Kick-off: toy quadcopter with rotor guards

A mail-order electronics group wants a small, ready-to-fly four-rotor toy for beginners. It plans on 100,000 a year and reopens the price with us every autumn. Our factory cost for the craft with its battery, without transmitter and charger, should start at USD 9 and leave room to come down. The group refurbishes its returns, so a worn motor, rotor or battery must be changed at a bench without soldering.

What it must do:
- Fly in rooms and calm gardens, always dry, from the group's existing 2.4 GHz transmitter.
- Hover for 0.09 h (about five and a half minutes) on one charge.
- Weigh 58 g ready to fly.
- Lie fully assembled in a packing tray 250 x 250 mm and 55 mm deep.
- Show the beginner which end is the front, in daylight and in a dim room.
- Take a hard landing: 8 N upward at each of four landing points.
- Take a knock against a wall: 20 N inward on a guard, with no blade touching the wall.
- Pass EN 71-1.

The battery is the group's own, shared with its charger: a 3.7 V, 330 mAh lithium polymer pouch, 7 x 20 x 37 mm (up to 38 long), 8.8 g, good for 9.9 A. It has a two-pole plug of 2.0 mm pitch, listed for 2 A. Both stay as they are.

We have injection presses up to 250 t, a tool room, and printing, assembly and packing lines. Within a day's drive there are suppliers for stampings, springs, turned parts, die castings, extrusions, textiles, composites, foam, small motors, wire harnesses and populated circuit boards.

---

**How large a rotor fits behind a guard**

Four things pull against each other: 58 g, the tray, the flight time and the knock on the guard. I start with the rotor. The ideal power to hover at a given weight falls as the diameter grows, so 50 mm propellers would need 1.5 times the power of 75 mm ones. With a fixed 330 mAh that rules out the small ones.

The guard stops me going larger. I put the rotors 75 mm from the centre on the diagonals, so neighbours stand 106.1 mm apart. Guard rings of 106.4 mm outside diameter then just merge, and the whole outline stays inside the tray. Treat one ring as a hoop of thin polypropylene, a channel about 3.6 mm wide and 7.5 mm high with 0.75 mm walls (I = 25 mm4). Under 20 N it gives 0.149 x 20 x 51.2³ / (1300 x 25) = 12 mm at most. A wall touching the ring starts 53.2 - 37.2 = 16 mm from a 75 mm propeller's tips, so about 4 mm remain. A 90 mm propeller would start 8 mm away and be hit.

**Motors at this price**

Brushless motors last longer, but each needs a three-phase driver. Geared brushed motors draw less current, but add a wheel, a pinion, a shaft and bearings at four corners. USD 9 decides for plain brushed coreless motors, 8 x 20 mm, with the propeller pressed straight on the 1 mm shaft. They wear out, so they must be easy to change.

The winding gives 0.94 mN m per ampere at 0.7 ohm. I expect 33 g of lift per rotor at 14,500 rpm and 2.2 A. That takes 1.43 V of back-EMF and 1.54 V in the winding, which leaves 1.2 V of a fresh cell's 4.2 V for losses in the cell, leads, plugs and switches. The hover needs about 1.2 A, or 1.1 mN m, against a rating of 1.3; the peak is 2.0. The motor's sintered bushes carry the 0.3 N of thrust. The controller limits each motor to a mean of 2.2 A, so four draw at most 8.8 A, within the cell's 9.9 A.

**Arms that survive the landing**

8 N at a landing point acts 53 mm outside the mouth of the hub's socket: 424 N mm. A 3 mm square ABS arm would see 424 / 4.5 = 94 MPa, more than twice what ABS bears. A 5 mm arm would hold, but it is about a gram heavier and several times less stiff. I take pultruded carbon tube, 3 mm square with a 2 mm bore, cut to 64 mm and weighing 0.56 g: 424 / 4.0 = 106 MPa, which is little for carbon. The square section also keeps the motors upright without a key.

Each tube is glued 17.5 mm deep in the frame and 11.5 mm deep in a motor pod. The sockets narrow from 3.06 to 2.98 mm, so the tube slides in and is gripped only near the floor, and shallow channels hold the glue.

The frame is one ABS moulding, with a slide in the mould for each socket. The sockets form a cross whose roofs rise toward the middle, where the bending is greatest. At the tubes' inner ends I get 8 x 70.5 / 48 = 12 MPa, ribs not counted.

The pods are PA6. A sleeve and a cup, tied by a 1.8 mm fin and a grooved leg, hold the motor on crush ribs at 7.8 mm, with the can bare between them. The motor goes in from below until it meets the roof, so thrust pulls it home. A soft TPE foot closes the cup and passes the landing load to the can. One mould makes all four pods, blue for the front and black for the rear.

**One shell for guard, deck and canopy**

Four separate guards would need their own fixings on thin arms. I join rings, webs and canopy in one polypropylene shell, hollow from below with a 0.75 mm wall, on four screws. It parts at its flat rim. The side skirts lean 22 degrees, so their windows shut off steel on steel and the mould needs no slides. A cage over the blades would protect fingers better; I had left it out because the mass is already my worst figure.

The propellers are polypropylene with blade edges 0.55 mm thick, in two hands. A pip under each clockwise blade, and one under the frame beside each of their rings, tell the hands apart. The front pair is red. Two white 3 mm LEDs sit in scoops at the nose, held by one ABS bar and one screw.

**Battery, board and leads**

The cell slides into an ABS holder under the frame, behind a sprung barb that 3 N on its tab releases. The holder's floor is 11.5 mm above the ground. The board is 28 mm square and sits on the frame under the canopy. Two pins in notches of its edge let it seat one way only. Two of the four bosses that take its screws from above also take the holder's screws from below. All eleven screws are the same 1.4 x 4 mm.

Motor leads climb an open groove in the pod, clip under its arm and run beneath the tube, so a motor goes in with its plug on. Motor plugs have two poles and carry 2.5 A. Lamp plugs have three, with the middle one empty: they are too wide for a motor's header, and a motor's plug closes no circuit in theirs. The lamps' bonded leads, 1.1 mm across, are squeezed in 0.95 mm slots so they can't drop toward a rotor. The aerial, a 31 mm quarter wave, stays under the canopy, clear of the carbon. The battery connectors are the only on-off switch.

**Building and repairing it**

Tubes and pods are glued into the frame first. Then come the damping pad, the board, and the motors with their feet and plugs. The shell waits beside the craft, with the lamps already fitted, while they are plugged in; then it is screwed on from below. Holder, cell and propellers follow. For a motor change, four screws free the shell, which lifts past the propellers. The propeller and foot pull off, and the motor comes out downward.

**Check against the brief**

- Volume: not shown yet. Every plastic piece we make is moulded, in eight moulds; the grilles will need more. 100,000 craft take 400,000 pods and as many feet a year, so cavities and press hours have to be worked out.
- Tray: met. 225 mm long, 219 wide, 48 high.
- Mass: missed. Shell 20 g, frame and holder 7.3, tubes 2.2, pods and feet 4, motors 18, propellers 1.7, board 2.5, cell 8.8 and small parts 2.5 make 67 g; wires bring it to about 69.5 g. The shell is where grams could still go, but it would have to lose 69.5 - 58 = 11.5 of its 20 g. I see no cheap way to do that: can the group accept 70 g, plus whatever the grilles below add? Lift is 4 x 33 / 69.5 = 1.9 times the weight on a fresh cell. I expect about 1.55 with warm motors at 3.7 V.
- Flight time: missed once the grilles are on; by how much is to be tested. Each motor's switch is on for only part of the time, so the cell gives less than the motors' 4 x 1.2 A; I expect 3 to 3.3 A. 0.33 Ah x 0.9 / 3.3 A = 0.09 h, with nothing in hand. Hover power grows with the weight to the power 1.5, so each gram of the grilles below takes 1.5 / 69.5 = 2% off that, and their drag takes more: the group must accept a shorter flight.
- Landing, 8 N: to be tested. Tube and frame have ample margin on paper.
- Knock, 20 N: to be tested. The hoop sum gives 0.318 x 20 x 51.2 / 13.5 = 24 MPa, close to the 30 or so at which polypropylene yields; the webs should help.
- EN 71-1: missed as long as the rotors lie open. The blade tips turn about 4 mm above the rings' free arcs, so the rings keep off walls but not a finger from above, and they are open below as well. Each rotor therefore needs a grille on both sides, closed to its ring and too fine for a child's finger; it must come off, but only with a tool, because propellers and lamp plugs go in through the rings. How the lower grilles pass the pods and their arms, and how much of the deck can go in return for the grilles' grams, has to be worked out; the covered craft must then be tested.
- Front visible: met in daylight by colour; the lamps in a dim room are to be tested.
- Transmitter: to be tested with the group's own, as is flight in a room and a calm garden.
- Dry use: met; nothing is sealed.
- Repair without soldering: met for motors, propellers and cell.
- Battery: met, the cell fits. Its bay is 38.2 mm long, 20.8 wide and 8 high, foam included, for at most 38 x 20 x 7.
- Plug: kept, but its rating is missed. The pair, listed for 2 A, carries 3 to 3.3 A in the hover and 8.8 A for up to 3 s. I took that on to keep the group's charger, but such contacts can burn a hand or start a fire: cell and craft need a pair listed for 8.8 A or more, and the charger an adapter. The group fixed the plug and must agree first; contact life needs a test.
- Cost: served by direct-drive brushed motors, the one-piece shell without slides, one pod mould for two colours and a single screw size. Whether it starts at USD 9 with room to come down is open: parts, grilles and the new plugs must be priced before release.

None of these changes is in the model that follows yet. We won't release it before the rotors are covered and the battery plug can bear its current; the weight and the flight time need the group's answer, once the grilles' grams and drag are known.

design.py (build123d, millimetres) builds the pieces and their assembly, and ends with product, the parts list, where each made piece names the folder of its shop programs. Its other words: bodies: what moves as one, the first standing still; joins: how the copies of a body hold; joints: a tree, each at 0 in the pose drawn; cables: drawn only; order: each copy with the way it comes from, and how far; show: about six seconds of the product at work; limbs: a latch, tab or flap that bends as part of its piece; yearly: how many are made in a year; spec: the ratings, loads, sizes and flows of such a product; drives: what moves each axis; balances: it walks, flies, swims or balances. Part 1 of 2:

FILE: design.py
"""Toy quadcopter: a cross of carbon rods with four direct-drive rotors, under a one-piece guard shell. +y is the nose."""
from functools import cache
from math import atan2, cos, degrees, hypot, radians, sin, sqrt, tan

from build123d import *


# Layout
ARM_R = 75  # centre to each rotor axis
ARM_ANGLES = (45, 135, 225, 315)  # front right, front left, rear left, rear right
BLADE_ANGLES = (18, 25, 20, 16)
ROD_Z = 24
DRAFT = 1

# Shell
WALL = 0.75
SHELL_DRAFT = 2
RIM_Z = 21.5  # the flat lower edge
BORE_R, RING_R, RING_TOP = 49.3, 53.2, 29
RING_EDGE, RING_SHOULDER = 1.7, 1.0
DECK_TOP, DECK_R, DECK_IN = 35, 1150, 12  # the deck is a shallow dome
SIDE_WEB, FRONT_WEB, REAR_WEB = (109.3, 22, 1.7, 0.9), (111.8, 12, 6, 0), (111, 12, 5, 0)  # radius at the rim, lean of the skirt, edge radius, droop that blends it into the rings
CHEEK_R, CHEEK_LEAN, CHEEK_TOP, CHEEK_FROM, CHEEK_SPAN = 110.8, 34, 27.9, 15, 12  # the skirt stands out at both ends of its windows
WINDOWS, WINDOW_PITCH, WINDOW_W, WINDOW_CORNER, WINDOW_Z = 6, 4.9, 6.2, 0.7, (22.6, 27.4)
CANOPY_AXIS_Z, CANOPY_ARC = 22, 150
CANOPY = [(54, 9.8), (46, 14.6), (35, 19.7), (20, 23.7), (0, 25.6), (-16, 25.2), (-37, 22.3), (-55, 17.7), (-67, 13.6), (-77, 9.2)]  # y, radius
RIB_PITCH, RIB_W, RIB_H, RIB_CREST = 10.5, 7.2, 4.3, 2  # the section from its buried foot: sloping flanks that meet in a crest
RIB_FOOT = 1.5  # below its path
RIB_PATH = [(86, 28), (93, 29.9), (100, 29.8), (105, 29), (108.8, 26.2), (110.5, 19)]  # radius, z
SCOOP_X, SCOOP_Y, SCOOP_Z, SCOOP_R = 9.5, 92, 33.4, 5.4
WEB_HOLES = [(0, 66), (-65.5, 0), (65.5, 0), (0, -79.5)]
WEB_HOLE_D, WEB_SINK_D, WEB_SINK = 1.3, 3.6, 0.7
NOTCH_W, NOTCH_TOP = 3.6, 25.8
GUSSET = [(88, 32), (100, 22)]  # x, z of its sloping edge: a rib behind the middle bar of the windows
NECK_RIB_T, NECK_RIB_Z, NECK_R = 0.7, 27.5, ARM_R / sqrt(2)
MOUNTS = [(26, 29.8), (34, 37), (26, 29.8), (26, 41)]  # radius and z of the shell's screws: right, nose (ahead of the cell's latch), left, tail
COMB_Y, COMB_Z, COMB_W, COMB_X = 29.5, 36, 18, 4.5  # a slotted rib that keeps the lamps' leads off the nose post
PINCH_W, PINCH_H = 0.95, 2.6  # slots that squeeze a lamp's bonded twin lead across its width

# Screws: 1.4 mm thread-forming
SCREW_D, SCREW_L, HEAD_D, HEAD_H, TIP_D, TIP_L = 1.4, 4, 2.7, 1.15, 0.3, 1.1
PILOT_D, CLEAR_D, BOSS_D, HEAD_ROOM_D, LEAD_IN = 1.1, 1.6, 3.2, 3.1, 0.3

# Lamps: T-1 (3 mm) LEDs
LED_D, LED_H, LED_FLANGE_D, LED_FLANGE_H, LED_LEG, LED_LEG_W, LED_PITCH = 3, 5.2, 3.8, 1, 4.2, 0.5, 2.54  # the leads are soldered 3 from the body
LED_Y, LED_SEAT_Z, LED_SEAT_D, LED_BOSS_D = 93.5, 26.8, 3.1, 4.6
CLAMP_L, CLAMP_W, CLAMP_T, CLAMP_SLOT, CLAMP_TOP = 26, 6, 1.2, 1, LED_SEAT_Z - LED_FLANGE_H  # the bar that holds both lamps up

# Rods: pultruded square tube, pushed home and glued at both ends
ROD_W, ROD_BORE, ROD_L, ROD_FROM = 3, 2, 64, 4.5
SOCKET_W, SOCKET_OPEN, SOCKET_MOUTH = 2.98, 3.06, 0.5  # a sliding fit that narrows to its floor, where its corners press lightly on the rod's solid ones
GLUE_W, GLUE_GAP, SLIDE_DRAFT = 1.6, 0.05, 0.5  # a channel for the glue relieves each thin wall

# Motor: coreless 8 x 20
MOTOR_D, MOTOR_L, MOTOR_Z, NOSE_D, NOSE_H, END_CAP = 8, 20, 25.8, 3, 0.5, 0.4
SHAFT_D, SHAFT_OUT = 1, 7

# Pod: +x points to the hub
POD_D, POD_Z, POD_TOP, POD_CROWN, POD_BORE = 9.5, 0.3, 26.8, 0.5, 8.1
GRIP_D, GRIP_RIB_R, GRIP_Z, GRIP_ANGLES = 7.8, 0.35, 7, (-22, 22, 158, 202)  # crush ribs in sleeve and cup, so that the can splints the two
ROOF_HOLE_D, ROOF_EDGE = 3.4, 0.7
CUP_TOP, SLEEVE_Z = 9.4, 16.3
PROW_LOW, PROW_HIGH = (-4.2, 1.5), (-4.6, 2.3)  # x and radius of the sleeve's outer side
SLOT_H, SLOT_Z, SLOT_PITCH, SLOTS, CUP_SLOT_Z, SPINE_W, SLOT_X = 1.3, 19.1, 2.9, 3, 6.7, 3.8, 3.4
FIN_T = 1.8
FIN = [(-4.3, 26), (-6.9, 25.4), (-8.3, 23), (-10.5, 21), (-7.4, POD_Z), (-6.2, POD_Z), (-5.6, 3.6), (-4.3, 3.6), (-4.3, CUP_TOP - 0.2), (-5.1, CUP_TOP + 0.6), (-5.1, SLEEVE_Z + 0.5), (-4.3, SLEEVE_Z + 0.5)]
FIN_HOLES, FIN_HOLE, FIN_LEAN = [(-8.4, 19.6), (-7.4, 14.2), (-6.8, 8.4)], (3.6, 1.6), 8
FIN_EYE, FIN_EYE_SIZE = (-5.3, 5.5), (2, 1)
ARM_ROOT, ARM_END = (2, 6.2, 20.4, 26.5), (18, 4.9, 21.6, 26.4)  # x, width, bottom, top
POD_STOP = ARM_R - ROD_FROM - ROD_L
POD_BOSS_X, POD_BOSS_D, POD_BOSS_Z = 14.4, 4.6, 17.3
DUCT_W, DUCT_X, DUCT_Z = 3.6, 5.9, 1.9
GROOVE_W, GROOVE_X, GROOVE_TOP, GROOVE_END, CUP_NOTCH_Z = 1.7, 4.85, 21.65, 11.5, 4.8  # the leads' way is open from end to end, so a motor goes in with its plug on
EYE_W, EYE_H, EYE_THROAT, EYE_MOUTH = 1.8, 1, 0.7, 2  # the slit boss clips the leads under the arm
FOOT_D, FOOT_BARB, FOOT_WALL, FOOT_FLOOR = 8.45, 0.15, 0.85, 1.1

# Propeller
HUB_D, HUB_H, HUB_Z, BLADE_Z, BLADE_LAND = 4.2, 6.5, 28, 4.7, 0.55
HUB_BORE, HUB_GRIP = 1.15, 0.9  # three lands in the bore are crushed by the shaft and grip it
HUB_DEPTH = MOTOR_Z + SHAFT_OUT - HUB_Z  # the shaft's end meets the bore's floor before the hub meets the pod
DIMPLE_D, DIMPLE_H = 1.1, 0.8
BLADE_RISE = 0.04  # the blades climb toward their tips
BLADE = [(1.2, 2.8, 34, 1.2), (5, 4.2, 34, 1.15), (10, 6.6, 29, 1.1), (16, 8.2, 24, 1), (22, 8.4, 20, 0.95), (28, 7.6, 17, 0.9), (32, 6.5, 15, 0.85), (35.3, 5.1, 14, 0.8), (37.2, 3.6, 14, 0.75)]  # radius, width in plan, pitch angle, thickness
CAMBER = 0.05
PIP_D, PIP_H, PIP_ROW = 1.6, 0.35, 3  # a pip under each clockwise blade, and under the frame beside the rings that take them

# Frame
PLATE_T, PLATE_W, PAD_W, PAD_REACH, PAD_CORNER, SPUR_W = 1, 33, 14, 28.2, 3, 6.2
PLATE_Z = RIM_Z - PLATE_T
VENT_R, VENT_D = 11, 4.5
WEB_T, BOX_TOP, TIE_TOP = 0.9, 26.5, 25  # ribs: a square box from socket to socket, and a tie to each post
BLOCK_W, BLOCK_TOP, BLOCK_CROWN, BLOCK_MOUTH = 5.5, 26.7, 27.9, 22  # the rod sockets; their roofs rise to the table, where the bending is greatest
POST_D, POST_FLOOR, POST_CUP = 5, 1, 0.7
TABLE_D, TABLE_BORE, TABLE_T, BREATHER_W = 10, 6.8, 2, 2  # carries the board's damping pad; the sockets vent into its hollow
CLIP_THROAT, CLIP_MOUTH, CLIP_X, CLIP_Y, CLIP_W = 1.05, 1.9, 3.6, -20.5, 4  # two keyholes for the board's lead; in the craft's x and y

# Control board, square to the rods
BOARD_W, BOARD_T, BOARD_CORNER, BOARD_Z, BOARD_HOLES = 28, 0.8, 2.5, 29.2, 22
BOARD_TOP = BOARD_Z + BOARD_T
KEY_PINS, KEY_PIN_D, KEY_NOTCH_D = [(BOARD_W / 2, 8.5), (-BOARD_W / 2, 8.5)], 1.6, 1.8  # two pins in notches of its edge: it seats one way round only
HEADER_R, LAMP_HEADER_OFF, LAMP_HEADER_OUT = 10.3, 5.9, 0.5  # the left lamp's header stands further out, clear of the right one's corner
POWER_PADS, POWER_HOLE_D = [(-8.5, -5.5), (-5.5, -8.5)], 1.1  # plus, minus
AERIAL_PAD, AERIAL_HOLE_D, AERIAL_L = (7.4, -2.9), 0.6, 31  # a quarter wave at 2.4 GHz
FOAM_W, FOAM_T, FOAM_CORNER, FOAM_GAP, CELL_PAD_Y = 7, 1.5, 1, 1, 8.5

# Wire-to-board connectors, Molex PicoBlade 1.25 mm
MOTOR_POLES, LAMP_POLES = 2, 3  # a lamp's plug is too wide for a motor's header; its middle pole is empty, so a motor's plug finds no circuit in a lamp's header
PIN_PITCH, PIN_D, PIN_HOLE_D, PIN_TAIL, PIN_OFF = 1.25, 0.35, 0.5, 2.3, 0.45
HEADER_END, HEADER_D, HEADER_H, HEADER_WALL, HEADER_FLOOR, MATED_H, KEY_W = 1.5, 3.2, 4.2, 0.45, 1.2, 5.7, 1

# Cell 702035, 37 long with its protection board, and its holder
CELL_T, CELL_W, CELL_L, CELL_TAPE, CELL_REAR = 7, 20, 37, 4.5, -12.5
CELL_Z, CELL_FRONT = PLATE_Z - FOAM_GAP - CELL_T, CELL_REAR + CELL_L
HOLDER_WALL, HOLDER_PLAY, BAY_L = 1, 0.4, 38.2  # the bay takes a cell up to 38 long
BARB_Y = CELL_FRONT + 0.1
BAY_REAR, HOLDER_FRONT = BARB_Y - BAY_L, BARB_Y + 1.5
THUMB_W, THUMB_DEPTH = 10, 4  # a notch at the rear, by which the cell is pushed out
EAR_T, EAR_W, EAR_REACH, EAR_X = 1.2, 9, 18.2, BOARD_HOLES / sqrt(2)
PEG_D, PEG_X, PEG_Y = 1.4, 13.6, 3
TONGUE_W, TONGUE_ROOT, TONGUE_SLIT = 12, 11, 1
BARB_H, BARB_LAND, BARB_LEAD, TAB_L = 1.8, 1, 30, 1.5  # square behind, and higher than the room over the cell; 3 N on its tab frees the cell

POLE_PITCH, POLE_D = 2, 0.6
PLUG_W, PLUG_T, PLUG_L, SLEEVE_L, SLEEVE_WALL, PLUG_BARE = 5, 2.9, 8.5, 7, 0.3, 5.3
JACK_W, JACK_T, JACK_L, JACK_SHROUD, JACK_DEPTH = 6.3, 4.3, 12.6, 6.2, 5.2
PLUG_PLACE = Location((-41.2, 2.2, PLUG_T / 2 + SLEEVE_WALL), (0, 0, -79))
JACK_PLACE = Location((-18.5, -28.4, JACK_T / 2), (0, 0, 168))

# Leads, over their insulation
MOTOR_WIRE, LAMP_WIRE, POWER_WIRE, AERIAL_WIRE = 0.8, 0.55, 1.2, 0.6  # 26, 32, 24 and 32 AWG
LEAD_TURN_R, LEAD_TURN, LEAD_ASIDE = 25, 62, 7.5  # a motor's leads leave the rod between the shell's wall and the socket
LOOP_X, LOOP_Y = (8.5, 3), -5  # the slack in the lamps' leads

BOTTOM = (Align.CENTER, Align.CENTER, Align.MIN)
TOP = (Align.CENTER, Align.CENTER, Align.MAX)


def slope(angle):
    return tan(radians(angle))


def polar(r, angle, z=0):
    return Vector(r * cos(radians(angle)), r * sin(radians(angle)), z)


def deck_z(r):
    return DECK_TOP - DECK_R + sqrt(DECK_R**2 - r**2)


def skirt(foot_r, lean, z, wall=0):
    """The point of a leaning skirt at height z, or of its inner face."""
    return (foot_r - (z - RIM_Z) * slope(lean) - wall / cos(radians(lean)), z)


def upright(angle, origin=(0, 0, 0)):
    """An upright plane whose x axis points at that angle."""
    return Plane(origin, x_dir=polar(1, angle), z_dir=polar(1, angle - 90))


# Shell


@cache
def shell_form(wall):
    """The shell as a solid; with a wall, the room inside it. Both run on below the rim."""
    low = RIM_Z - 1 - wall
    with BuildPart() as form:
        # Deck: four quarters, each with its own edge
        for start, (foot_r, lean, edge_r, droop) in zip(ARM_ANGLES, (FRONT_WEB, SIDE_WEB, REAR_WEB, SIDE_WEB)):
            with BuildSketch(upright(start)) as quarter:
                with BuildLine():
                    edge = skirt(foot_r, lean, deck_z(foot_r - 2) - droop - wall, wall)[0]
                    deck = Spline(*[(r, deck_z(r) - wall) for r in (DECK_IN, edge / 3, edge * 2 / 3)], (edge, deck_z(edge) - droop - wall))
                    Polyline(deck @ 1, skirt(foot_r, lean, low, wall), (DECK_IN, low), deck @ 0)
                make_face()
                fillet(quarter.vertices().sort_by(Axis.X)[-2], edge_r - wall)
            revolve(axis=Axis.Z, revolution_arc=90)
        with Locations((0, 0, low)):
            Cylinder(DECK_IN + 2, RING_TOP - low + 3, align=BOTTOM)
        # Cheeks beside the windows
        cheek_from = CHEEK_FROM + degrees(wall / CHEEK_R)
        for start in (cheek_from, -cheek_from - CHEEK_SPAN, 180 + cheek_from, 180 - cheek_from - CHEEK_SPAN):
            with BuildSketch(upright(start)):
                top = CHEEK_TOP - wall
                Polygon((CHEEK_R - 8, low), skirt(CHEEK_R, CHEEK_LEAN, low, wall), skirt(CHEEK_R, CHEEK_LEAN, top, wall), (CHEEK_R - 8, top), align=None)
            revolve(axis=Axis.Z, revolution_arc=CHEEK_SPAN)
        # Canopy
        with BuildSketch(Plane((0, 0, CANOPY_AXIS_Z), x_dir=(0, 1, 0), z_dir=Vector(1, 0, 0).rotate(Axis.Y, -CANOPY_ARC / 2))):
            with BuildLine():
                spine = Spline(*CANOPY, mode=Mode.PRIVATE)
                crown = Spline(*[spine @ (k / 12) + (spine % (k / 12)).rotate(Axis.Z, 90) * wall for k in range(13)])
                Polyline(crown @ 1, ((crown @ 1).X, 0), ((crown @ 0).X, 0), crown @ 0)
            make_face()
        revolve(axis=Axis((0, 0, CANOPY_AXIS_Z), (0, 1, 0)), revolution_arc=CANOPY_ARC)
        # Ribs down the rear web
        for angle in (270 - RIB_PITCH, 270, 270 + RIB_PITCH):
            with BuildLine():
                path = Spline(*[polar(r, angle, z) for r, z in RIB_PATH])
            with BuildSketch(Plane(path @ 0, x_dir=polar(1, angle + 90), z_dir=path % 0)):
                with BuildLine():
                    half, peak = RIB_W / 2 - wall, (RIB_H - 1.4 * wall) * (1 + 1 / RIB_CREST)
                    flanks = Bezier((-half, -RIB_FOOT), (0, peak - RIB_FOOT), (half, -RIB_FOOT), weights=[1, RIB_CREST, 1])
                    Line(flanks @ 1, flanks @ 0)
                make_face()
            sweep(path=path)
        # Guard rings
        for angle in ARM_ANGLES:
            centre, top = polar(ARM_R, angle), RING_TOP - wall
            with BuildSketch(upright(angle + 180, centre)) as ring:
                inner = [(BORE_R - 1, top)] if wall else [(BORE_R + RING_SHOULDER, top), (BORE_R - 1, top - RING_SHOULDER)]
                Polygon((BORE_R - 1, low), skirt(RING_R, SHELL_DRAFT, low, wall), skirt(RING_R, SHELL_DRAFT, top, wall), *inner, align=None)
                fillet(ring.vertices().sort_by(Axis.X)[-2], RING_EDGE - wall)
            revolve(axis=Axis(centre, (0, 0, 1)))
        for angle in ARM_ANGLES:
            with BuildSketch(upright(angle, polar(ARM_R, angle))):
                top = CANOPY_AXIS_Z + 30
                Polygon((0, low - 3), skirt(BORE_R, -SHELL_DRAFT, low - 3, -wall), skirt(BORE_R, -SHELL_DRAFT, top, -wall), (0, top), align=None)
            revolve(axis=Axis(polar(ARM_R, angle), (0, 0, 1)), mode=Mode.SUBTRACT)
        # Lamp scoops
        for x in (-SCOOP_X, SCOOP_X):
            r = SCOOP_R + wall
            with BuildSketch(upright(90, (x, SCOOP_Y, SCOOP_Z))):
                with BuildLine():
                    nose = CenterArc((0, 0), r, 90, 90)
                    Polyline(nose @ 1, (25, 0), (25, r), nose @ 0)
                make_face()
            revolve(axis=Axis((x, 0, SCOOP_Z), (0, 1, 0)), mode=Mode.SUBTRACT)
        # Sinks round the four small holes
        for x, y in WEB_HOLES:
            with Locations((x, y, deck_z(hypot(x, y)) - WEB_SINK - wall)):
                Cone(WEB_HOLE_D / 2 + 0.2 + wall / 3, WEB_SINK_D - WEB_HOLE_D / 2 - 0.2 + wall, 2 * WEB_SINK + wall / 2, align=BOTTOM, mode=Mode.SUBTRACT)
    return form.part


@cache
def shell_skin():
    with BuildPart() as skin:
        add(shell_form(0))
        split(bisect_by=Plane.XY.offset(RIM_Z))
    return skin.part


def mounts():
    """Where the shell's bosses meet the frame's posts."""
    return [polar(r, 90 * k, z) for k, (r, z) in enumerate(MOUNTS)]


def shell_boss():  # cored up to the wall
    with BuildPart() as boss:
        Cone(BOSS_D / 2 - 0.1, BOSS_D / 2, 2 * SCREW_L, align=BOTTOM)
        Cylinder(PILOT_D / 2, 2 * SCREW_L, align=BOTTOM, mode=Mode.SUBTRACT)
        Cone(PILOT_D / 2 + LEAD_IN, PILOT_D / 2, LEAD_IN, align=BOTTOM, mode=Mode.SUBTRACT)
    return boss.part


def pinch_slot():  # through a rib, with a flared mouth
    with BuildPart() as slot:
        with BuildSketch(Plane.XZ):
            side = [(PINCH_W / 2 + 0.4, 0), (PINCH_W / 2 + 0.02, 0.7), (PINCH_W / 2, PINCH_H)]
            Polygon(*side, *[(-x, z) for x, z in side[::-1]], align=None)
        extrude(amount=NECK_RIB_T, both=True)
    return slot.part


@cache
def shell_room():
    """The room under the shell, less its bosses and ribs."""
    with BuildPart() as room:
        add(shell_form(WALL))
        with Locations(*mounts(), (0, LED_Y, CLAMP_TOP)):
            add(shell_boss(), mode=Mode.SUBTRACT)
        with Locations((-SCOOP_X, LED_Y, LED_SEAT_Z), (SCOOP_X, LED_Y, LED_SEAT_Z)):
            Cone(LED_BOSS_D / 2, LED_BOSS_D / 2 + 3 * slope(DRAFT), 3, align=BOTTOM, mode=Mode.SUBTRACT)
        with BuildSketch(Plane.XY.offset(NECK_RIB_Z)):  # a rib across each neck
            with PolarLocations(NECK_R, 4):
                Rectangle(NECK_RIB_T, 12)
        extrude(amount=15, taper=-DRAFT / 2, mode=Mode.SUBTRACT)
        with BuildSketch(Plane.XY.offset(COMB_Z)):
            with Locations((0, COMB_Y)):
                Rectangle(COMB_W, NECK_RIB_T)
        extrude(amount=10, taper=-DRAFT / 2, mode=Mode.SUBTRACT)
        with Locations((0, NECK_R, NECK_RIB_Z), (-COMB_X, COMB_Y, COMB_Z), (COMB_X, COMB_Y, COMB_Z)):
            add(pinch_slot())
        for angle in (0, 180):
            for (r, z), thickness in ((GUSSET[0], NECK_RIB_T + 0.2), (GUSSET[1], NECK_RIB_T)):
                with BuildSketch(Plane.XY.offset(z)):
                    with Locations(polar((r + SIDE_WEB[0] + 2) / 2, angle)):
                        Rectangle(SIDE_WEB[0] + 2 - r, thickness)
            loft(mode=Mode.SUBTRACT)
    return room.part


@cache
def shell_windows():
    with BuildPart() as windows:
        for side in (0, 180):
            for k in range(WINDOWS):
                angle = side + (k - (WINDOWS - 1) / 2) * WINDOW_PITCH
                with BuildSketch(upright(angle + 90, polar(SIDE_WEB[0] - 4.5, angle, sum(WINDOW_Z) / 2))):
                    RectangleRounded(WINDOW_W, WINDOW_Z[1] - WINDOW_Z[0], WINDOW_CORNER)
                extrude(amount=5)
    return windows.part


@cache
def shell_notches():
    with BuildPart() as notches:
        for angle in ARM_ANGLES:
            with BuildSketch(upright(angle + 90, polar(ARM_R - BORE_R - 2, angle, NOTCH_TOP))):
                Trapezoid(NOTCH_W + 0.4, 6, 90 - SHELL_DRAFT, align=(Align.CENTER, Align.MAX))
            extrude(amount=3)
    return notches.part


@cache
def shell_holes():
    with BuildPart() as holes:
        with Locations(*[(x, y, RING_TOP) for x, y in WEB_HOLES]):
            Cylinder(WEB_HOLE_D / 2, 6, align=BOTTOM)
        with Locations((-SCOOP_X, LED_Y, LED_SEAT_Z), (SCOOP_X, LED_Y, LED_SEAT_Z)):
            Cylinder(LED_SEAT_D / 2, 4, align=BOTTOM)
            Cone(LED_SEAT_D / 2 + 0.2, LED_SEAT_D / 2, LEAD_IN, align=BOTTOM)
    return holes.part


def make_shell():
    with BuildPart() as shell:
        add(shell_skin())
        add(shell_room(), mode=Mode.SUBTRACT)
        add(shell_windows(), mode=Mode.SUBTRACT)
        add(shell_notches(), mode=Mode.SUBTRACT)
        add(shell_holes(), mode=Mode.SUBTRACT)
    return shell.part


def make_lamp_clamp():
    with BuildPart() as clamp:
        with BuildSketch():
            RectangleRounded(CLAMP_L, CLAMP_W, 1)
        extrude(amount=-CLAMP_T)
        chamfer(clamp.faces().sort_by(Axis.Z)[0].edges(), 0.3)
        with BuildSketch():
            Circle(CLEAR_D / 2)
            with Locations((0, LED_LEG_W / 2 + 0.05)), GridLocations(2 * SCOOP_X, 0, 2, 1), GridLocations(LED_PITCH, 0, 2, 1):
                Rectangle(CLAMP_SLOT, CLAMP_W, align=(Align.CENTER, Align.MAX))  # open to the rear, for legs with their leads on; their ends key the lamps
        extrude(amount=-CLAMP_T, mode=Mode.SUBTRACT)
    return clamp.part


# Pod


@cache
def pod_bore():
    """The motor's seat with its crush ribs, and the open groove that takes its leads out of the cup, up the leg and under the arm."""
    with BuildPart() as groove:
        with BuildSketch(Plane.XZ):
            floor = GROOVE_X - (GROOVE_TOP - CUP_NOTCH_Z) * slope(SLIDE_DRAFT)
            Polygon((0, POD_Z), (GROOVE_END, POD_Z), (GROOVE_END, GROOVE_TOP), (GROOVE_X, GROOVE_TOP), (floor, CUP_NOTCH_Z), (0, CUP_NOTCH_Z), align=None)
        extrude(amount=GROOVE_W, both=True)
        with BuildSketch(Plane.XY.offset(GROOVE_TOP)):
            Rectangle(3 * GROOVE_END, GROOVE_W)
        extrude(amount=-GROOVE_TOP, taper=-SLIDE_DRAFT - 0.05, mode=Mode.INTERSECT)
    with BuildPart() as bore:
        with BuildSketch(Plane.XZ):
            r = POD_BORE / 2
            Polygon((0, POD_Z), (r + 0.25, POD_Z), (r + 0.1, POD_Z + 0.4), (r, CUP_TOP), (r, MOTOR_Z), (ROOF_HOLE_D / 2, MOTOR_Z), (ROOF_HOLE_D / 2, POD_TOP + 2), (0, POD_TOP + 2), align=None)
        revolve(axis=Axis.Z)
        with Locations(*[polar(GRIP_D / 2 + GRIP_RIB_R, angle, GRIP_Z) for angle in GRIP_ANGLES]):
            Cylinder(GRIP_RIB_R, MOTOR_Z - GRIP_Z, align=BOTTOM, mode=Mode.SUBTRACT)
            Cone(GRIP_RIB_R - 0.25, GRIP_RIB_R, 1, align=TOP, mode=Mode.SUBTRACT)
        add(groove.part)
    return bore.part


@cache
def pod_eye():
    """The groove's end: a keyhole along the arm and through its boss."""
    with BuildPart() as eye:
        with BuildSketch(Plane.YZ.offset(GROOVE_END)):
            sill = GROOVE_TOP - EYE_H
            side = [(EYE_MOUTH / 2, POD_BOSS_Z - 0.5), (EYE_THROAT / 2, sill - 0.3), (EYE_W / 2, sill), (EYE_W / 2, GROOVE_TOP)]
            Polygon(*side, *[(-y, z) for y, z in side[::-1]], align=None)
        extrude(amount=ARM_END[0] - GROOVE_END)
    return eye.part


@cache
def rod_socket(stop, mouth):
    """A square socket along x: four corners that grip near its floor, four glue channels that deepen toward the mouth, and a lead-in."""
    with BuildPart() as socket:
        for x, width in ((stop, SOCKET_W), (mouth - SOCKET_MOUTH, SOCKET_OPEN), (mouth, ROD_W + 0.45)):
            with BuildSketch(Plane.YZ.offset(x)):
                with Locations((0, ROD_Z)):
                    Rectangle(width, width)
        loft(ruled=True)
        for turn in (0, 90):
            for x in (stop, mouth):
                with BuildSketch(Plane.YZ.offset(x)):
                    with Locations((0, ROD_Z)):
                        Rectangle(ROD_W + 2 * (GLUE_GAP + (x - stop) * slope(SLIDE_DRAFT)), GLUE_W, rotation=turn)
            loft()
    return socket.part


def make_pod():
    with BuildPart() as pod:
        # Sleeve, drawn out to a prow on its outer side, with a crowned roof
        for z, (x, r) in ((SLEEVE_Z - 1, PROW_LOW), (POD_TOP + POD_CROWN, PROW_HIGH)):
            with BuildSketch(Plane.XY.offset(z)):
                with BuildLine():
                    touch = 90 + degrees(atan2(POD_D / 2 - r, sqrt(x**2 - (POD_D / 2 - r) ** 2)))
                    barrel = CenterArc((0, 0), POD_D / 2, -touch, 2 * touch)
                    prow = CenterArc((x, 0), r, touch, 360 - 2 * touch)
                    Line(barrel @ 1, prow @ 0)
                    Line(prow @ 1, barrel @ 0)
                make_face()
        loft(ruled=True)
        with BuildSketch(Plane.YZ):
            with BuildLine():
                roof = ThreePointArc((-POD_D / 2 - 0.5, POD_TOP - 0.3), (0, POD_TOP + POD_CROWN - 0.1), (POD_D / 2 + 0.5, POD_TOP - 0.3))
                Polyline(roof @ 1, ((roof @ 1).X, POD_TOP + 2), ((roof @ 0).X, POD_TOP + 2), roof @ 0)
            make_face()
        extrude(amount=POD_D, both=True, mode=Mode.SUBTRACT)
        fillet(pod.faces().sort_by(Axis.Z)[-1].edges(), ROOF_EDGE)
        # Cup, and the duct for the leads
        with Locations((0, 0, POD_Z)):
            Cylinder(POD_D / 2, CUP_TOP + 1 - POD_Z, align=BOTTOM, rotation=(0, 0, 180))
        with BuildSketch(Plane.XY.offset(DUCT_Z)):
            with Locations((DUCT_X / 2, 0)):
                RectangleRounded(DUCT_X, DUCT_W, 0.7)
        extrude(amount=ARM_ROOT[2] + 1 - DUCT_Z)
        # The gap that bares the can, and the slots, all opening toward the sides
        with BuildSketch(Plane.YZ):
            flare = POD_D * slope(DRAFT)
            Polygon((0, CUP_TOP), (POD_D, CUP_TOP - flare), (POD_D, SLEEVE_Z + flare), (0, SLEEVE_Z), (-POD_D, SLEEVE_Z + flare), (-POD_D, CUP_TOP - flare), align=None)
        extrude(amount=POD_D, both=True, mode=Mode.SUBTRACT)
        for plane in (Plane.XZ, Plane.XZ.rotated((0, 0, 180))):
            with BuildSketch(plane.offset(SPINE_W / 2)):
                with Locations(*[((SLOT_X - POD_D) / 2 * plane.x_dir.X, SLOT_Z + k * SLOT_PITCH) for k in range(SLOTS)]):
                    Rectangle(SLOT_X + POD_D, SLOT_H)
                with Locations((0, CUP_SLOT_Z)):
                    Rectangle(2 * SLOT_X - 1, SLOT_H)
            extrude(amount=POD_D / 2, taper=-DRAFT, mode=Mode.SUBTRACT)
        # Fin
        with BuildSketch(Plane.XZ) as fin:
            Polygon(*FIN, align=None)
            fillet(fin.vertices().sort_by(Axis.X)[0], 0.8)
            with Locations(*FIN_HOLES):
                SlotOverall(*FIN_HOLE, rotation=90 + FIN_LEAN, mode=Mode.SUBTRACT)
            with Locations(FIN_EYE):
                SlotOverall(*FIN_EYE_SIZE, rotation=90, mode=Mode.SUBTRACT)
        extrude(amount=FIN_T / 2, both=True)
        # Arm and its boss
        for x, width, low, high in (ARM_ROOT, ARM_END):
            with BuildSketch(upright(90, (x, 0, (low + high) / 2))):
                w, h = width / 2, (high - low) / 2
                side = [(0, -h), (w - 0.6, 0.1 - h), (w, 0.7 - h), (w, h - 0.7), (w - 0.6, h - 0.1)]
                Polygon(*side, *[(-y, -z) for y, z in side], align=None)
        loft(ruled=True)
        with Locations((POD_BOSS_X, 0, POD_BOSS_Z)):
            Cylinder(POD_BOSS_D / 2, ROD_Z - 1 - POD_BOSS_Z, align=BOTTOM)
        fillet(pod.edges().filter_by(lambda e: abs(e.center().Z - POD_BOSS_Z) < 0.01 and e.center().X > DUCT_X + 1), 0.4)
        add(pod_bore(), mode=Mode.SUBTRACT)
        add(pod_eye(), mode=Mode.SUBTRACT)
        add(rod_socket(POD_STOP, ARM_END[0]), mode=Mode.SUBTRACT)
    return pod.part


def make_foot():  # a soft barbed plug that backs the motor and covers its leads
    with BuildPart() as foot:
        with BuildSketch(Plane.XZ):
            r, top = FOOT_D / 2, MOTOR_Z - MOTOR_L
            barb = [(r, DUCT_Z - FOOT_BARB), (r + FOOT_BARB, DUCT_Z), (r, DUCT_Z + 1)]
            Polygon((0, 0), (r - 0.3, 0), (r, 0.3), *barb, (r, top - 0.8), (r - 0.25, top), (r - FOOT_WALL, top), (r - FOOT_WALL - 0.1, FOOT_FLOOR), (0, FOOT_FLOOR), align=None)
        revolve(axis=Axis.Z)
        with Locations((FOOT_D / 2, 0, POD_Z)):
            Box(1, GROOVE_W + 0.3, DUCT_Z - POD_Z, align=BOTTOM)  # key, in the cup's notch
        with Locations((FOOT_D / 2, 0, DUCT_Z)):
            Box(4, GROOVE_W + 0.7, MOTOR_Z, align=BOTTOM, mode=Mode.SUBTRACT)  # way for the leads
    return foot.part


# Propellers


def camber_line(row, hand, y):
    """Height of the blade's middle at y. hand 1 turns anticlockwise from above: its +y edge leads, and is the higher."""
    r, width, pitch, _ = row
    return BLADE_Z + BLADE_RISE * r + hand * y * slope(pitch) + CAMBER * width * (0.5 - (2 * y / width) ** 2)


def propeller(hand):
    with BuildPart() as blade:
        for row in BLADE:
            r, width, _, thickness = row
            with BuildSketch(Plane.YZ.offset(r)):
                with BuildLine():
                    back, face = [
                        ThreePointArc(*[(y, camber_line(row, hand, y) + side * t / 2) for y, t in ((-width / 2, BLADE_LAND), (0, thickness), (width / 2, BLADE_LAND))])
                        for side in (1, -1)
                    ]
                    Line(back @ 0, face @ 0)
                    Line(back @ 1, face @ 1)
                make_face()
        loft()
        if hand < 0:
            row = r, _, pitch, thickness = BLADE[PIP_ROW]
            with Locations(Location((r, 0, camber_line(row, hand, 0)), (hand * pitch, 0, 0))):
                Cone(PIP_D / 6, PIP_D / 2, thickness / 2 + PIP_H, align=TOP)
    with BuildPart() as prop:
        with BuildSketch(Plane.YZ) as hub:
            r = HUB_D / 2
            Polygon((0, 0), (r - BLADE_Z * slope(DRAFT), 0), (r, BLADE_Z), (r - (HUB_H - BLADE_Z) * slope(DRAFT), HUB_H), (0, HUB_H), align=None)
            fillet(hub.vertices().group_by(Axis.Y)[-1].sort_by(Axis.X)[-1], 0.3)
        revolve(axis=Axis.Z)
        with PolarLocations(0, 2):
            add(blade.part)
        with BuildSketch():
            Circle(HUB_BORE / 2)
            RegularPolygon(HUB_GRIP / 2, 3, major_radius=False, mode=Mode.INTERSECT)
        extrude(amount=HUB_DEPTH, mode=Mode.SUBTRACT)
        Cone(HUB_BORE / 2 + LEAD_IN, HUB_GRIP / 2 - 0.05, 0.5, align=BOTTOM, mode=Mode.SUBTRACT)
        with Locations((0, 0, HUB_H)):
            Cone(DIMPLE_D / 2 - 0.05, DIMPLE_D / 2, DIMPLE_H, align=TOP, mode=Mode.SUBTRACT)
    return prop.part


def make_propeller_ccw():
    return propeller(1)


def make_propeller_cw():
    return propeller(-1)


# Frame, battery holder, board

ON_RODS = Rot(0, 0, ARM_ANGLES[0])  # from the frame's and the board's coordinates to the craft's


def on_frame(x, y, z=0):
    """A point of the craft in the frame's coordinates."""
    return Vector(x, y, z).rotate(Axis.Z, -ARM_ANGLES[0])


def boss_pilot():
    """The hole through a boss that takes a screw from each end: two drafted pins meet in its middle."""
    with BuildPart() as pilot:
        with BuildSketch(Plane.XZ):
            r, flare = PILOT_D / 2, (BOARD_Z - PLATE_Z) / 4 * slope(DRAFT * 0.7)
            Polygon((0, PLATE_Z), (r + LEAD_IN, PLATE_Z), (r + flare, PLATE_Z + LEAD_IN), (r - flare, (PLATE_Z + BOARD_Z) / 2), (r + flare, BOARD_Z - LEAD_IN), (r + LEAD_IN, BOARD_Z), (0, BOARD_Z), align=None)
        revolve(axis=Axis.Z)
    return pilot.part


def frame_block():
    with BuildPart() as block:
        for x, top, lean in ((BLOCK_W / 2, BLOCK_CROWN, 0), (BLOCK_MOUTH + 0.1, BLOCK_TOP, -DRAFT)):
            with BuildSketch(Plane((x, 0, RIM_Z), x_dir=(0, 1, 0), z_dir=(1, 0, 0)).rotated((0, lean, 0))):
                Trapezoid(BLOCK_W + 0.2, top - RIM_Z, 90 - DRAFT, align=(Align.CENTER, Align.MIN))
        loft()
    return block.part


@cache
def frame_socket():
    with BuildPart() as socket:
        add(rod_socket(ROD_FROM, BLOCK_MOUTH + 0.1))
        with Locations((ROD_FROM, 0, ROD_Z)):
            Box(ROD_FROM - TABLE_BORE / 2 + 0.5, BREATHER_W, BREATHER_W, align=(Align.MAX, Align.CENTER, Align.CENTER))
    return socket.part


def make_frame():
    with BuildPart() as frame:
        # Plate: four pads for the shell's rim, four spurs for its screws
        with BuildSketch(Plane.XY.offset(PLATE_Z)):
            Rectangle(PLATE_W, PLATE_W, rotation=45)
            for angle in (0, 90):
                RectangleRounded(2 * PAD_REACH, PAD_W, PAD_CORNER, rotation=angle)
            for mount in mounts():
                SlotCenterPoint(on_frame(mount.X, mount.Y) / 2, on_frame(mount.X, mount.Y), SPUR_W)
            with PolarLocations(VENT_R, 2, start_angle=-45):
                Circle(VENT_D / 2, mode=Mode.SUBTRACT)
            with Locations(on_frame(0, CLIP_Y)):
                RectangleRounded(2 * CLIP_X + 3, CLIP_W, 0.3, rotation=-45)
                with PolarLocations(CLIP_X, 2, start_angle=-45):
                    Circle(POWER_WIRE / 2, mode=Mode.SUBTRACT)
                    side = [(0, CLIP_THROAT / 2), (POWER_WIRE / 2, CLIP_THROAT / 2), (1.6, CLIP_MOUTH / 2)]
                    Polygon(*[(x, -y) for x, y in side], *side[::-1], align=None, mode=Mode.SUBTRACT)
            with Locations(*[on_frame(side * PEG_X, PEG_Y) for side in (-1, 1)]):
                Circle(PEG_D / 2 + 0.1, mode=Mode.SUBTRACT)
        extrude(amount=PLATE_T)
        with Locations((0, 0, PLATE_Z)), PolarLocations(PAD_REACH - 3, 2, start_angle=90):
            Cone(PIP_D / 2 - PIP_H, PIP_D / 2, PIP_H, align=TOP)
        # Ribs, which share each arm's bending with the other three
        with BuildSketch(Plane.XY.offset(BOX_TOP)):
            with PolarLocations(EAR_X, 4, start_angle=45):
                Rectangle(WEB_T, 2 * (EAR_X - BLOCK_W / 2))
        extrude(amount=RIM_Z - BOX_TOP, taper=-DRAFT)
        with BuildSketch(Plane.XY.offset(TIE_TOP)):
            for k, (r, _) in enumerate(MOUNTS):
                with PolarLocations((EAR_X + r) / 2, 1, start_angle=90 * k - 45):
                    Rectangle(r - EAR_X, WEB_T)
        extrude(amount=RIM_Z - TIE_TOP, taper=-DRAFT)
        # Rod sockets, and the table for the damping pad where they cross
        with PolarLocations(0, 4):
            add(frame_block())
        with Locations((0, 0, PLATE_Z)):
            high = BOARD_Z - FOAM_GAP - PLATE_Z
            Cone(TABLE_D / 2 + 0.1, TABLE_D / 2, high, align=BOTTOM)
            Cone(TABLE_BORE / 2 + 0.1, TABLE_BORE / 2, high - TABLE_T, align=BOTTOM, mode=Mode.SUBTRACT)
        with PolarLocations(0, 4):
            add(frame_socket(), mode=Mode.SUBTRACT)
        # Hollow posts, cupped for the shell's bosses
        for mount in mounts():
            centre = on_frame(mount.X, mount.Y)
            with BuildSketch(upright(0, centre)):
                seat, top = mount.Z - POST_FLOOR, mount.Z + POST_CUP
                flare = (seat - PLATE_Z) * slope(DRAFT)
                Polygon((0, PLATE_Z), (POST_D / 2 + flare, PLATE_Z), (POST_D / 2, top), (0, top), align=None)
            revolve(axis=Axis(centre, (0, 0, 1)))
            with Locations(centre + (0, 0, PLATE_Z)):
                Cone(HEAD_ROOM_D / 2 + flare, HEAD_ROOM_D / 2, seat - PLATE_Z, align=BOTTOM, mode=Mode.SUBTRACT)
                Cylinder(CLEAR_D / 2, top - PLATE_Z, align=BOTTOM, mode=Mode.SUBTRACT)
            with Locations(centre + (0, 0, mount.Z)):
                Cone(BOSS_D / 2, BOSS_D / 2 + 0.25, POST_CUP, align=BOTTOM, mode=Mode.SUBTRACT)
        # Bosses for the board from above and the battery holder from below
        with GridLocations(BOARD_HOLES, BOARD_HOLES, 2, 2):
            with Locations((0, 0, PLATE_Z)):
                Cone(BOSS_D / 2 + (BOARD_Z - PLATE_Z) * slope(DRAFT), BOSS_D / 2, BOARD_Z - PLATE_Z, align=BOTTOM)
            add(boss_pilot(), mode=Mode.SUBTRACT)
        # Pins that locate the board
        with Locations(*[(x, y, RIM_Z) for x, y in KEY_PINS]):
            Cone(KEY_PIN_D / 2 + (BOARD_TOP - RIM_Z) * slope(DRAFT), KEY_PIN_D / 2, BOARD_TOP - RIM_Z, align=BOTTOM)
        with Locations(*[(x, y, BOARD_TOP) for x, y in KEY_PINS]):
            Cone(KEY_PIN_D / 2, KEY_PIN_D / 2 - LEAD_IN, 1, align=BOTTOM)
    return frame.part


def make_battery_holder():
    with BuildPart() as holder:
        floor, rear = CELL_Z - HOLDER_WALL, BAY_REAR
        with BuildSketch(Plane.XY.offset(floor)) as tray:
            with Locations((0, rear - HOLDER_WALL)):
                Rectangle(CELL_W + 2 * (HOLDER_PLAY + HOLDER_WALL), HOLDER_FRONT - rear + HOLDER_WALL, align=(Align.CENTER, Align.MIN))
            fillet(tray.vertices().group_by(Axis.Y)[0], 1 + HOLDER_WALL)
        extrude(amount=PLATE_Z - floor, taper=-DRAFT)
        with BuildSketch(Plane.XY.offset(PLATE_Z - EAR_T)):  # ears
            RectangleRounded(2 * EAR_REACH, EAR_W, 2)
        extrude(amount=EAR_T)
        with BuildSketch(Plane.XY.offset(CELL_Z)) as bay:  # its mouth flares
            half = CELL_W / 2 + HOLDER_PLAY
            side = [(half, rear), (half, HOLDER_FRONT - 1), (half + 0.7, HOLDER_FRONT + 1)]
            Polygon(*side, *[(-x, y) for x, y in side[::-1]], align=None)
            fillet(bay.vertices().group_by(Axis.Y)[0], 1)
        extrude(amount=CELL_T + 2, taper=-DRAFT, mode=Mode.SUBTRACT)
        with BuildSketch(Plane.XY.offset(floor)):  # slits beside the tongue
            with Locations((0, HOLDER_FRONT)), GridLocations(TONGUE_W + TONGUE_SLIT, 0, 2, 1):
                SlotOverall(2 * (HOLDER_FRONT - TONGUE_ROOT), TONGUE_SLIT, rotation=90)
        extrude(amount=HOLDER_WALL, mode=Mode.SUBTRACT)
        with BuildSketch(Plane.XY.offset(floor)):  # thumb notch
            with Locations((0, rear)):
                RectangleRounded(THUMB_W, 2 * THUMB_DEPTH, 2)
        extrude(amount=PLATE_Z - floor, taper=-DRAFT, mode=Mode.SUBTRACT)
        with BuildSketch(Plane.YZ) as latch:  # the tongue's end: a barb with a rounded crest, and the tab that draws it down
            crest = CELL_Z + BARB_H
            ramp = BARB_Y + BARB_LAND + BARB_H / slope(BARB_LEAD)
            Polygon((BARB_Y, floor), (ramp + TAB_L, floor), (ramp + TAB_L, CELL_Z), (ramp, CELL_Z), (BARB_Y + BARB_LAND, crest), (BARB_Y, crest), align=None)
            fillet(latch.vertices().group_by(Axis.Y)[-1], 0.3)
        extrude(amount=TONGUE_W / 2, both=True)
        with Locations((-EAR_X, 0, PLATE_Z), (EAR_X, 0, PLATE_Z)):
            Cylinder(CLEAR_D / 2, EAR_T, align=TOP, mode=Mode.SUBTRACT)
        with Locations((-PEG_X, PEG_Y, PLATE_Z), (PEG_X, PEG_Y, PLATE_Z)):
            Cylinder(PEG_D / 2, PLATE_T, align=BOTTOM)
        chamfer(holder.edges().group_by(Axis.Z)[-1], 0.25)
    return holder.part


def header_places():
    """On the board: the four motor headers, each over its rod, then those of the left and the right lamp.
    Those of the clockwise motors face inward, so that pin 1 is plus on all four."""
    seats = [Rot(0, 0, 90 * k) * Pos(HEADER_R, 0) for k in range(4)]
    motors = [seat * Rot(0, 0, 180 * (k % 2)) for k, seat in enumerate(seats)]
    return [*motors, seats[1] * Pos(LAMP_HEADER_OUT, -LAMP_HEADER_OFF), seats[0] * Pos(0, LAMP_HEADER_OFF)]


def make_board():
    with BuildPart() as board:
        with BuildSketch():
            RectangleRounded(BOARD_W, BOARD_W, BOARD_CORNER)
            with GridLocations(BOARD_HOLES, BOARD_HOLES, 2, 2):
                Circle(CLEAR_D / 2, mode=Mode.SUBTRACT)
            for places, poles in ((header_places()[:4], MOTOR_POLES), (header_places()[4:], LAMP_POLES)):
                with Locations(*places), GridLocations(0, PIN_PITCH, 1, poles):
                    Circle(PIN_HOLE_D / 2, mode=Mode.SUBTRACT)
            with Locations(*POWER_PADS):
                Circle(POWER_HOLE_D / 2, mode=Mode.SUBTRACT)
            with Locations(AERIAL_PAD):
                Circle(AERIAL_HOLE_D / 2, mode=Mode.SUBTRACT)
            with Locations(*KEY_PINS):
                Circle(KEY_NOTCH_D / 2, mode=Mode.SUBTRACT)
        extrude(amount=BOARD_T)
    return board.part


def make_foam_pad():
    with BuildPart() as pad:
        with BuildSketch():
            RectangleRounded(FOAM_W, FOAM_W, FOAM_CORNER)
        extrude(amount=FOAM_T)
    return pad.part


# Bought parts


def make_rod():
    with BuildPart() as rod:
        with BuildSketch(Plane.YZ):
            RectangleRounded(ROD_W, ROD_W, 0.2)
            Circle(ROD_BORE / 2, mode=Mode.SUBTRACT)
        extrude(amount=ROD_L)
    return rod.part


def make_motor_can():
    with BuildPart() as can:
        Cylinder(MOTOR_D / 2, MOTOR_L, align=TOP)
        fillet(can.edges().group_by(Axis.Z)[-1], 0.4)
        Cylinder(NOSE_D / 2, NOSE_H, align=BOTTOM)  # the front sintered bush
        with Locations((0, 0, -MOTOR_L)):
            Cylinder(MOTOR_D / 2 - 0.5, END_CAP, align=BOTTOM, mode=Mode.SUBTRACT)  # the brush cap lies inside the rim
        with Locations((0, 0, NOSE_H)):
            Hole(SHAFT_D / 2 + 0.03, MOTOR_L - 1.5)
    return can.part


def make_motor_shaft():
    with BuildPart() as shaft:
        with Locations((0, 0, SHAFT_OUT)):
            Cylinder(SHAFT_D / 2, SHAFT_OUT + MOTOR_L - 3, align=TOP)
        chamfer(shaft.edges().group_by(Axis.Z)[-1], 0.1)
    return shaft.part


def make_screw():
    with BuildPart() as screw:
        with BuildSketch(Plane.XZ) as side:
            Polygon((0, -SCREW_L), (TIP_D / 2, -SCREW_L), (SCREW_D / 2, TIP_L - SCREW_L), (SCREW_D / 2, 0), (HEAD_D / 2, 0), (HEAD_D / 2, HEAD_H), (0, HEAD_H), align=None)
            fillet(side.vertices().group_by(Axis.Y)[-1].sort_by(Axis.X)[-1], 0.5)
        revolve(axis=Axis.Z)
        with Locations((0, 0, HEAD_H)):
            for angle in (0, 90):
                Box(1.5, 0.35, 0.7, align=TOP, rotation=(0, 0, angle), mode=Mode.SUBTRACT)
    return screw.part


def make_led():
    with BuildPart() as led:
        Cylinder(LED_FLANGE_D / 2, LED_FLANGE_H, align=TOP)
        Cylinder(LED_D / 2, LED_H - LED_FLANGE_H - LED_D / 2, align=BOTTOM)
        with Locations((0, 0, LED_H - LED_FLANGE_H - LED_D / 2)):
            Sphere(LED_D / 2, arc_size1=0, align=BOTTOM)
        with Locations((0, 0, -LED_FLANGE_H)), GridLocations(LED_PITCH, 0, 2, 1):
            Box(LED_LEG_W, LED_LEG_W, LED_LEG, align=TOP)
    return led.part


def connector_width(poles):
    return (poles - 1) * PIN_PITCH + 2 * HEADER_END


def board_header(poles):
    width = connector_width(poles)
    with BuildPart() as header:
        with Locations((PIN_OFF, 0, 0)):
            Box(HEADER_D, width, HEADER_H, align=BOTTOM)
        with Locations((PIN_OFF, 0, HEADER_FLOOR)):
            Box(HEADER_D - 2 * HEADER_WALL, width - 2 * HEADER_WALL, HEADER_H, align=BOTTOM, mode=Mode.SUBTRACT)
            with Locations((HEADER_D / 2, 0)):
                Box(1, KEY_W + 0.1, HEADER_H, align=BOTTOM, mode=Mode.SUBTRACT)  # keyway
        with Locations((0, 0, -PIN_TAIL)), GridLocations(0, PIN_PITCH, 1, poles):
            Cylinder(PIN_D / 2, PIN_TAIL + HEADER_H - 0.6, align=BOTTOM)
    return header.part


def crimp_plug(poles):
    width = connector_width(poles)
    with BuildPart() as plug:
        with Locations((PIN_OFF, 0, HEADER_FLOOR)):
            Box(HEADER_D - 2 * HEADER_WALL, width - 2 * HEADER_WALL, HEADER_H - HEADER_FLOOR, align=BOTTOM)
            with Locations((HEADER_D / 2 - HEADER_WALL, 0)):
                Box(2 * HEADER_WALL, KEY_W, HEADER_H - HEADER_FLOOR, align=BOTTOM)  # key
        with Locations((PIN_OFF, 0, HEADER_H)):
            Box(HEADER_D, width, MATED_H - HEADER_H, align=BOTTOM)
        with GridLocations(0, PIN_PITCH, 1, poles):
            Cylinder(PIN_D / 2, HEADER_H, align=BOTTOM, mode=Mode.SUBTRACT)
    return plug.part


def make_header():
    return board_header(MOTOR_POLES)


def make_lead_plug():
    return crimp_plug(MOTOR_POLES)


def make_lamp_header():
    return board_header(LAMP_POLES)


def make_lamp_plug():
    return crimp_plug(LAMP_POLES)


def make_cell():
    with BuildPart() as cell:
        with BuildSketch(Plane.XZ):
            RectangleRounded(CELL_W, CELL_T, 0.3 * CELL_T, align=(Align.CENTER, Align.MIN))
        extrude(amount=-CELL_L)
        fillet(cell.faces().sort_by(Axis.Y)[0].edges(), 0.9)
        with Locations((0, CELL_L, CELL_T)):  # the taped end, with the tabs and the protection board, is thinner
            Box(CELL_W, 2 * CELL_TAPE, 0.6, align=TOP, mode=Mode.SUBTRACT)
    return cell.part


def plug_section(grow):
    """The battery plug across its length; two bevelled corners key it."""
    with BuildSketch(Plane.YZ) as section:
        Rectangle(PLUG_W + 2 * grow, PLUG_T + 2 * grow)
        chamfer(section.vertices().group_by(Axis.Y)[0], 0.7 + grow / 2)
    return section.sketch

def make_battery_plug():
    with BuildPart() as plug:
        extrude(plug_section(0), amount=-PLUG_L)
        with Locations(Plane.YZ), GridLocations(POLE_PITCH, 0, 2, 1):
            Hole(POLE_D / 2, JACK_DEPTH)
    return plug.part


def make_plug_sleeve():
    with BuildPart() as sleeve:
        extrude(Pos(-PLUG_BARE, 0, 0) * plug_section(SLEEVE_WALL), amount=-SLEEVE_L)
        extrude(plug_section(0), amount=-PLUG_L, mode=Mode.SUBTRACT)
        with Locations(Plane.YZ), GridLocations(POLE_PITCH, 0, 2, 1):
            Hole(POWER_WIRE / 2 + 0.05, PLUG_BARE + SLEEVE_L)
    return sleeve.part


def make_battery_socket():
    with BuildPart() as jack:
        with BuildSketch(Plane.YZ):
            RectangleRounded(JACK_W, JACK_T, 0.4)
        extrude(amount=-JACK_SHROUD)
        with BuildSketch(Plane.YZ):
            RectangleRounded(PLUG_W + 0.3, PLUG_T + 0.3, 0.3)
        extrude(amount=-JACK_L)
        extrude(plug_section(0.05), amount=-JACK_DEPTH, mode=Mode.SUBTRACT)
        with Locations(Plane.YZ.offset(-JACK_DEPTH)), GridLocations(POLE_PITCH, 0, 2, 1):
            Cylinder(POLE_D / 2, JACK_DEPTH - 1, align=BOTTOM)
        with Locations((0, 0, PLUG_T / 2)):
            Box(2 * JACK_DEPTH - 1, POLE_PITCH, JACK_T - PLUG_T, align=BOTTOM, mode=Mode.SUBTRACT)  # slot in the shroud
        with Locations((-JACK_SHROUD - 1.2, 0, PLUG_T / 2)), GridLocations(0, POLE_PITCH, 1, 2):
            Box(1.6, 0.8, 1.4, mode=Mode.SUBTRACT)  # windows for the contacts' barbs
    return jack.part


# Places

PODS = [Location(polar(ARM_R, angle), (0, 0, angle + 180)) for angle in ARM_ANGLES]
ARMS = [Rot(0, 0, angle) for angle in ARM_ANGLES]
HUBS = [Location(polar(ARM_R, angle, HUB_Z), (0, 0, blade)) for angle, blade in zip(ARM_ANGLES, BLADE_ANGLES)]
HEADERS = [ON_RODS * Pos(0, 0, BOARD_TOP) * place for place in header_places()]
LAMPS = [Pos(x, LED_Y, LED_SEAT_Z) for x in (-SCOOP_X, SCOOP_X)]
FROM_BELOW = Rot(180, 0, 0)


def at(place, x, y, z):
    return (place * Pos(x, y, z)).position


def lead(d, colour, *corners):
    """A wire along straight runs from corner to corner, each corner rounded to a little over three diameters, gentle ones to as much as twelve."""
    corners = [Vector(c) for c in corners]
    ways = [(b - a).normalized() for a, b in zip(corners, corners[1:])]
    stations = [(corners[0], ways[0])]
    for corner, before, after in zip(corners[1:], ways, ways[1:]):
        turn = before.get_angle(after)
        back = max(3.1, min(12, 220 / turn)) * d * slope(turn / 2)
        stations += [(corner - before * back, before), (corner + after * back, after)]
    stations.append((corners[-1], ways[-1]))
    return {"d": d, "finish": f"{colour} plastic", "through": [["frame", list(point), list(way)] for point, way in stations]}


def motor_lead(k, side, colour):  # out of the cup, up the groove, tight under the rod, aside over the frame's pad and up to its plug
    y, hand = side * (MOTOR_WIRE / 2 + 0.01), (-1) ** k
    high = BOARD_TOP + MATED_H + 3.5 - hand * y
    duct, low, eye, under = GROOVE_X + MOTOR_WIRE / 2, DUCT_Z + 0.8, GROOVE_TOP - MOTOR_WIRE / 2 - 0.05, ROD_Z - (ROD_W + MOTOR_WIRE) / 2 - 0.02
    in_pod = [(0, side * 1.3, MOTOR_Z - MOTOR_L + END_CAP), (0, side * 1.1, low), (duct, y, low), (duct, y, eye), (ARM_END[0] + 0.5, y, eye), (ARM_END[0] + 4.5, y, under)]
    aside, across = hand * LEAD_TURN, -y  # the arm's coordinates face the pod's
    turn = Vector(LEAD_TURN_R, 0, under) + polar(across / cos(radians(aside / 2)), 90 - aside / 2)
    foot = Vector(LEAD_TURN_R, 0, under) + polar(LEAD_ASIDE, 180 - aside) + polar(across, 90 - aside)
    pin = (HEADER_R, -side * PIN_PITCH / 2)
    in_hub = [turn, foot, (foot.X, foot.Y, high), (*pin, high), (*pin, BOARD_TOP + MATED_H)]
    return lead(MOTOR_WIRE, colour, *[at(PODS[k], *point) for point in in_pod], *[at(ARMS[k], *point) for point in in_hub])


def lamp_lead(k, side, colour):  # back through the slots of neck and comb, and in a loop over the board that lets the shell be held aside
    hand, leg_z, high, off = 2 * k - 1, LED_SEAT_Z - LED_FLANGE_H - LED_LEG + 0.4, BOARD_TOP + MATED_H + 7, side * LAMP_WIRE / 2
    leg, pin = hand * SCOOP_X + side * LED_PITCH / 2, at(HEADERS[4 + k], 0, side * PIN_PITCH, MATED_H)
    neck_z, comb, comb_z = NECK_RIB_Z + PINCH_H - 0.35 - k * (LAMP_WIRE + 0.15), hand * COMB_X + off, COMB_Z + PINCH_H - 0.5
    out, back, bottom = hand * LOOP_X[0] + off, hand * LOOP_X[1] - off, LOOP_Y - hand * off
    return lead(LAMP_WIRE, colour, (leg, LED_Y - LED_LEG_W / 2, leg_z), (leg, LED_Y - 6, leg_z), (hand * 2 + off, 72, neck_z - 1), (off, NECK_R + 5, neck_z), (off, NECK_R - 4, neck_z),
                (comb, COMB_Y + 7.5, comb_z), (comb, COMB_Y - 4, comb_z), (out, 12, high), (out, bottom, high), (back, bottom, high), (pin.X, pin.Y, high), pin)


def cell_lead(side, colour, *slack):
    end, wire = -PLUG_L, -side * POLE_PITCH / 2
    return lead(POWER_WIRE, colour, (wire, CELL_FRONT, CELL_Z + CELL_T / 2), (wire, CELL_FRONT + 6.5 - side, CELL_Z + CELL_T / 2), *slack, at(PLUG_PLACE, end - 11, wire, 0), at(PLUG_PLACE, end, wire, 0))


def board_lead(k, colour, *slack):  # over the board's rear corner and down through its keyhole in the frame
    side, pad, high = 2 * k - 1, at(ON_RODS, *POWER_PADS[k], BOARD_TOP), BOARD_TOP + 5.5
    hole, wire = (side * CLIP_X, CLIP_Y), -side * POLE_PITCH / 2
    return lead(POWER_WIRE, colour, pad, (pad.X, pad.Y, high), (*hole, high), (*hole, PLATE_Z - 4.5), *slack, at(JACK_PLACE, -JACK_L - 5.5, wire, 0), at(JACK_PLACE, -JACK_L, wire, 0))


def aerial():  # up from the board and back under the canopy, clear of the carbon rods
    pad, rise = at(ON_RODS, *AERIAL_PAD, BOARD_TOP), 11
    return lead(AERIAL_WIRE, "white", pad, pad + (0, 0, rise), pad + (0, 0, rise) + polar(AERIAL_L - rise, 255))


if __name__ == "__main__":
    shell, frame, holder, board, foam = make_shell(), make_frame(), make_battery_holder(), make_board(), make_foam_pad()
    pod, foot, ccw, cw = make_pod(), make_foot(), make_propeller_ccw(), make_propeller_cw()
    rod, can, shaft, led = make_rod(), make_motor_can(), make_motor_shaft(), make_led()
    tapping, header, plug = make_screw(), make_header(), make_lead_plug()
    lamp_header, lamp_plug = make_lamp_header(), make_lamp_plug()
    assembly = Compound(children=[
        ON_RODS * frame,  # Frame-1
        Location() * shell,  # Shell-1
        *[arm * Pos(ROD_FROM, 0, ROD_Z) * rod for arm in ARMS],  # Rod
        *[place * pod for place in PODS[:2]],  # Front pod
        *[place * pod for place in PODS[2:]],  # Rear pod
        *[place * foot for place in PODS],  # Foot
        *[place * Pos(0, 0, MOTOR_Z) * can for place in PODS],  # Motor can
        *[place * Pos(0, 0, MOTOR_Z) * shaft for place in PODS],  # Motor shaft
        HUBS[0] * ccw,  # Red propeller CCW-1
        HUBS[1] * cw,  # Red propeller CW-1
        HUBS[2] * ccw,  # Black propeller CCW-1
        HUBS[3] * cw,  # Black propeller CW-1
        ON_RODS * Pos(0, 0, BOARD_Z) * board,  # Control board-1
        *[place * header for place in HEADERS[:4]],  # Header
        *[place * plug for place in HEADERS[:4]],  # Lead plug
        *[place * lamp_header for place in HEADERS[4:]],  # Lamp header
        *[place * lamp_plug for place in HEADERS[4:]],  # Lamp plug
        ON_RODS * Pos(0, 0, BOARD_Z - FOAM_GAP) * foam,  # Foam pad-1
        *[Pos(0, y, PLATE_Z - FOAM_T) * foam for y in (-CELL_PAD_Y, CELL_PAD_Y)],  # Foam pad
        *[arm * Pos(BOARD_HOLES / 2, BOARD_HOLES / 2, BOARD_TOP) * tapping for arm in ARMS],  # Screw
        *[Pos(mount - (0, 0, POST_FLOOR)) * FROM_BELOW * tapping for mount in mounts()],  # Screw
        *[Pos(x, 0, PLATE_Z - EAR_T) * FROM_BELOW * tapping for x in (-EAR_X, EAR_X)],  # Screw
        *[place * led for place in LAMPS],  # LED
        Pos(0, LED_Y, CLAMP_TOP) * make_lamp_clamp(),  # Lamp clamp-1
        Pos(0, LED_Y, CLAMP_TOP - CLAMP_T) * FROM_BELOW * tapping,  # Screw-11
        Location() * holder,  # Battery holder-1
        Pos(0, CELL_REAR, CELL_Z) * make_cell(),  # Cell-1
        PLUG_PLACE * make_battery_plug(),  # Battery plug-1
        PLUG_PLACE * make_plug_sleeve(),  # Plug sleeve-1
        JACK_PLACE * make_battery_socket(),  # Battery socket-1
    ])

ROTORS = ["front right", "front left", "rear left", "rear right"]
POD_NAMES = ["Front pod-1", "Front pod-2", "Rear pod-1", "Rear pod-2"]
PROPELLERS = ["Red propeller CCW-1", "Red propeller CW-1", "Black propeller CCW-1", "Black propeller CW-1"]
MOTOR = "coreless motor 8 x 20, shaft 1 x 7, 3.7 V, 37000 rpm, 0.7 ohm"
CELL = "lithium polymer pouch cell 702035, 3.7 V, 330 mAh, 30C, with protection board and thermistor"  # the thermistor acts on that board, so two leads do
BATTERY_PLUG = "battery plug Molex 51005, 2 poles, 2.0 mm, in shrink sleeve"
UP, DOWN = [0, 0, 1], [0, 0, -1]


def copies(name, first, last):
    return [f"{name}-{n}" for n in range(first, last + 1)]


BOARD_HEADERS = copies("Header", 1, 4) + copies("Lamp header", 1, 2)


def arm_steps(k):
    n, out = k + 1, list(polar(1, ARM_ANGLES[k]))
    return [
        {"group": f"arm {n}", "steps": [
            {"put": [POD_NAMES[k]]},
            {"put": [f"Rod-{n}"], "from": [-v for v in out], "travel": 16},
        ]},
        {"put": [f"@arm {n}"], "from": out, "travel": 26},
    ]


def spin(*turns):
    """Turns of the four rotors; those on one diagonal turn the same way."""
    return {name: 360 * turn * (-1) ** k for k, (name, turn) in enumerate(zip(ROTORS, turns))}


product = {
    "name": "Toy quadcopter with rotor guards",
    "yearly": 100000,
    "balances": True,
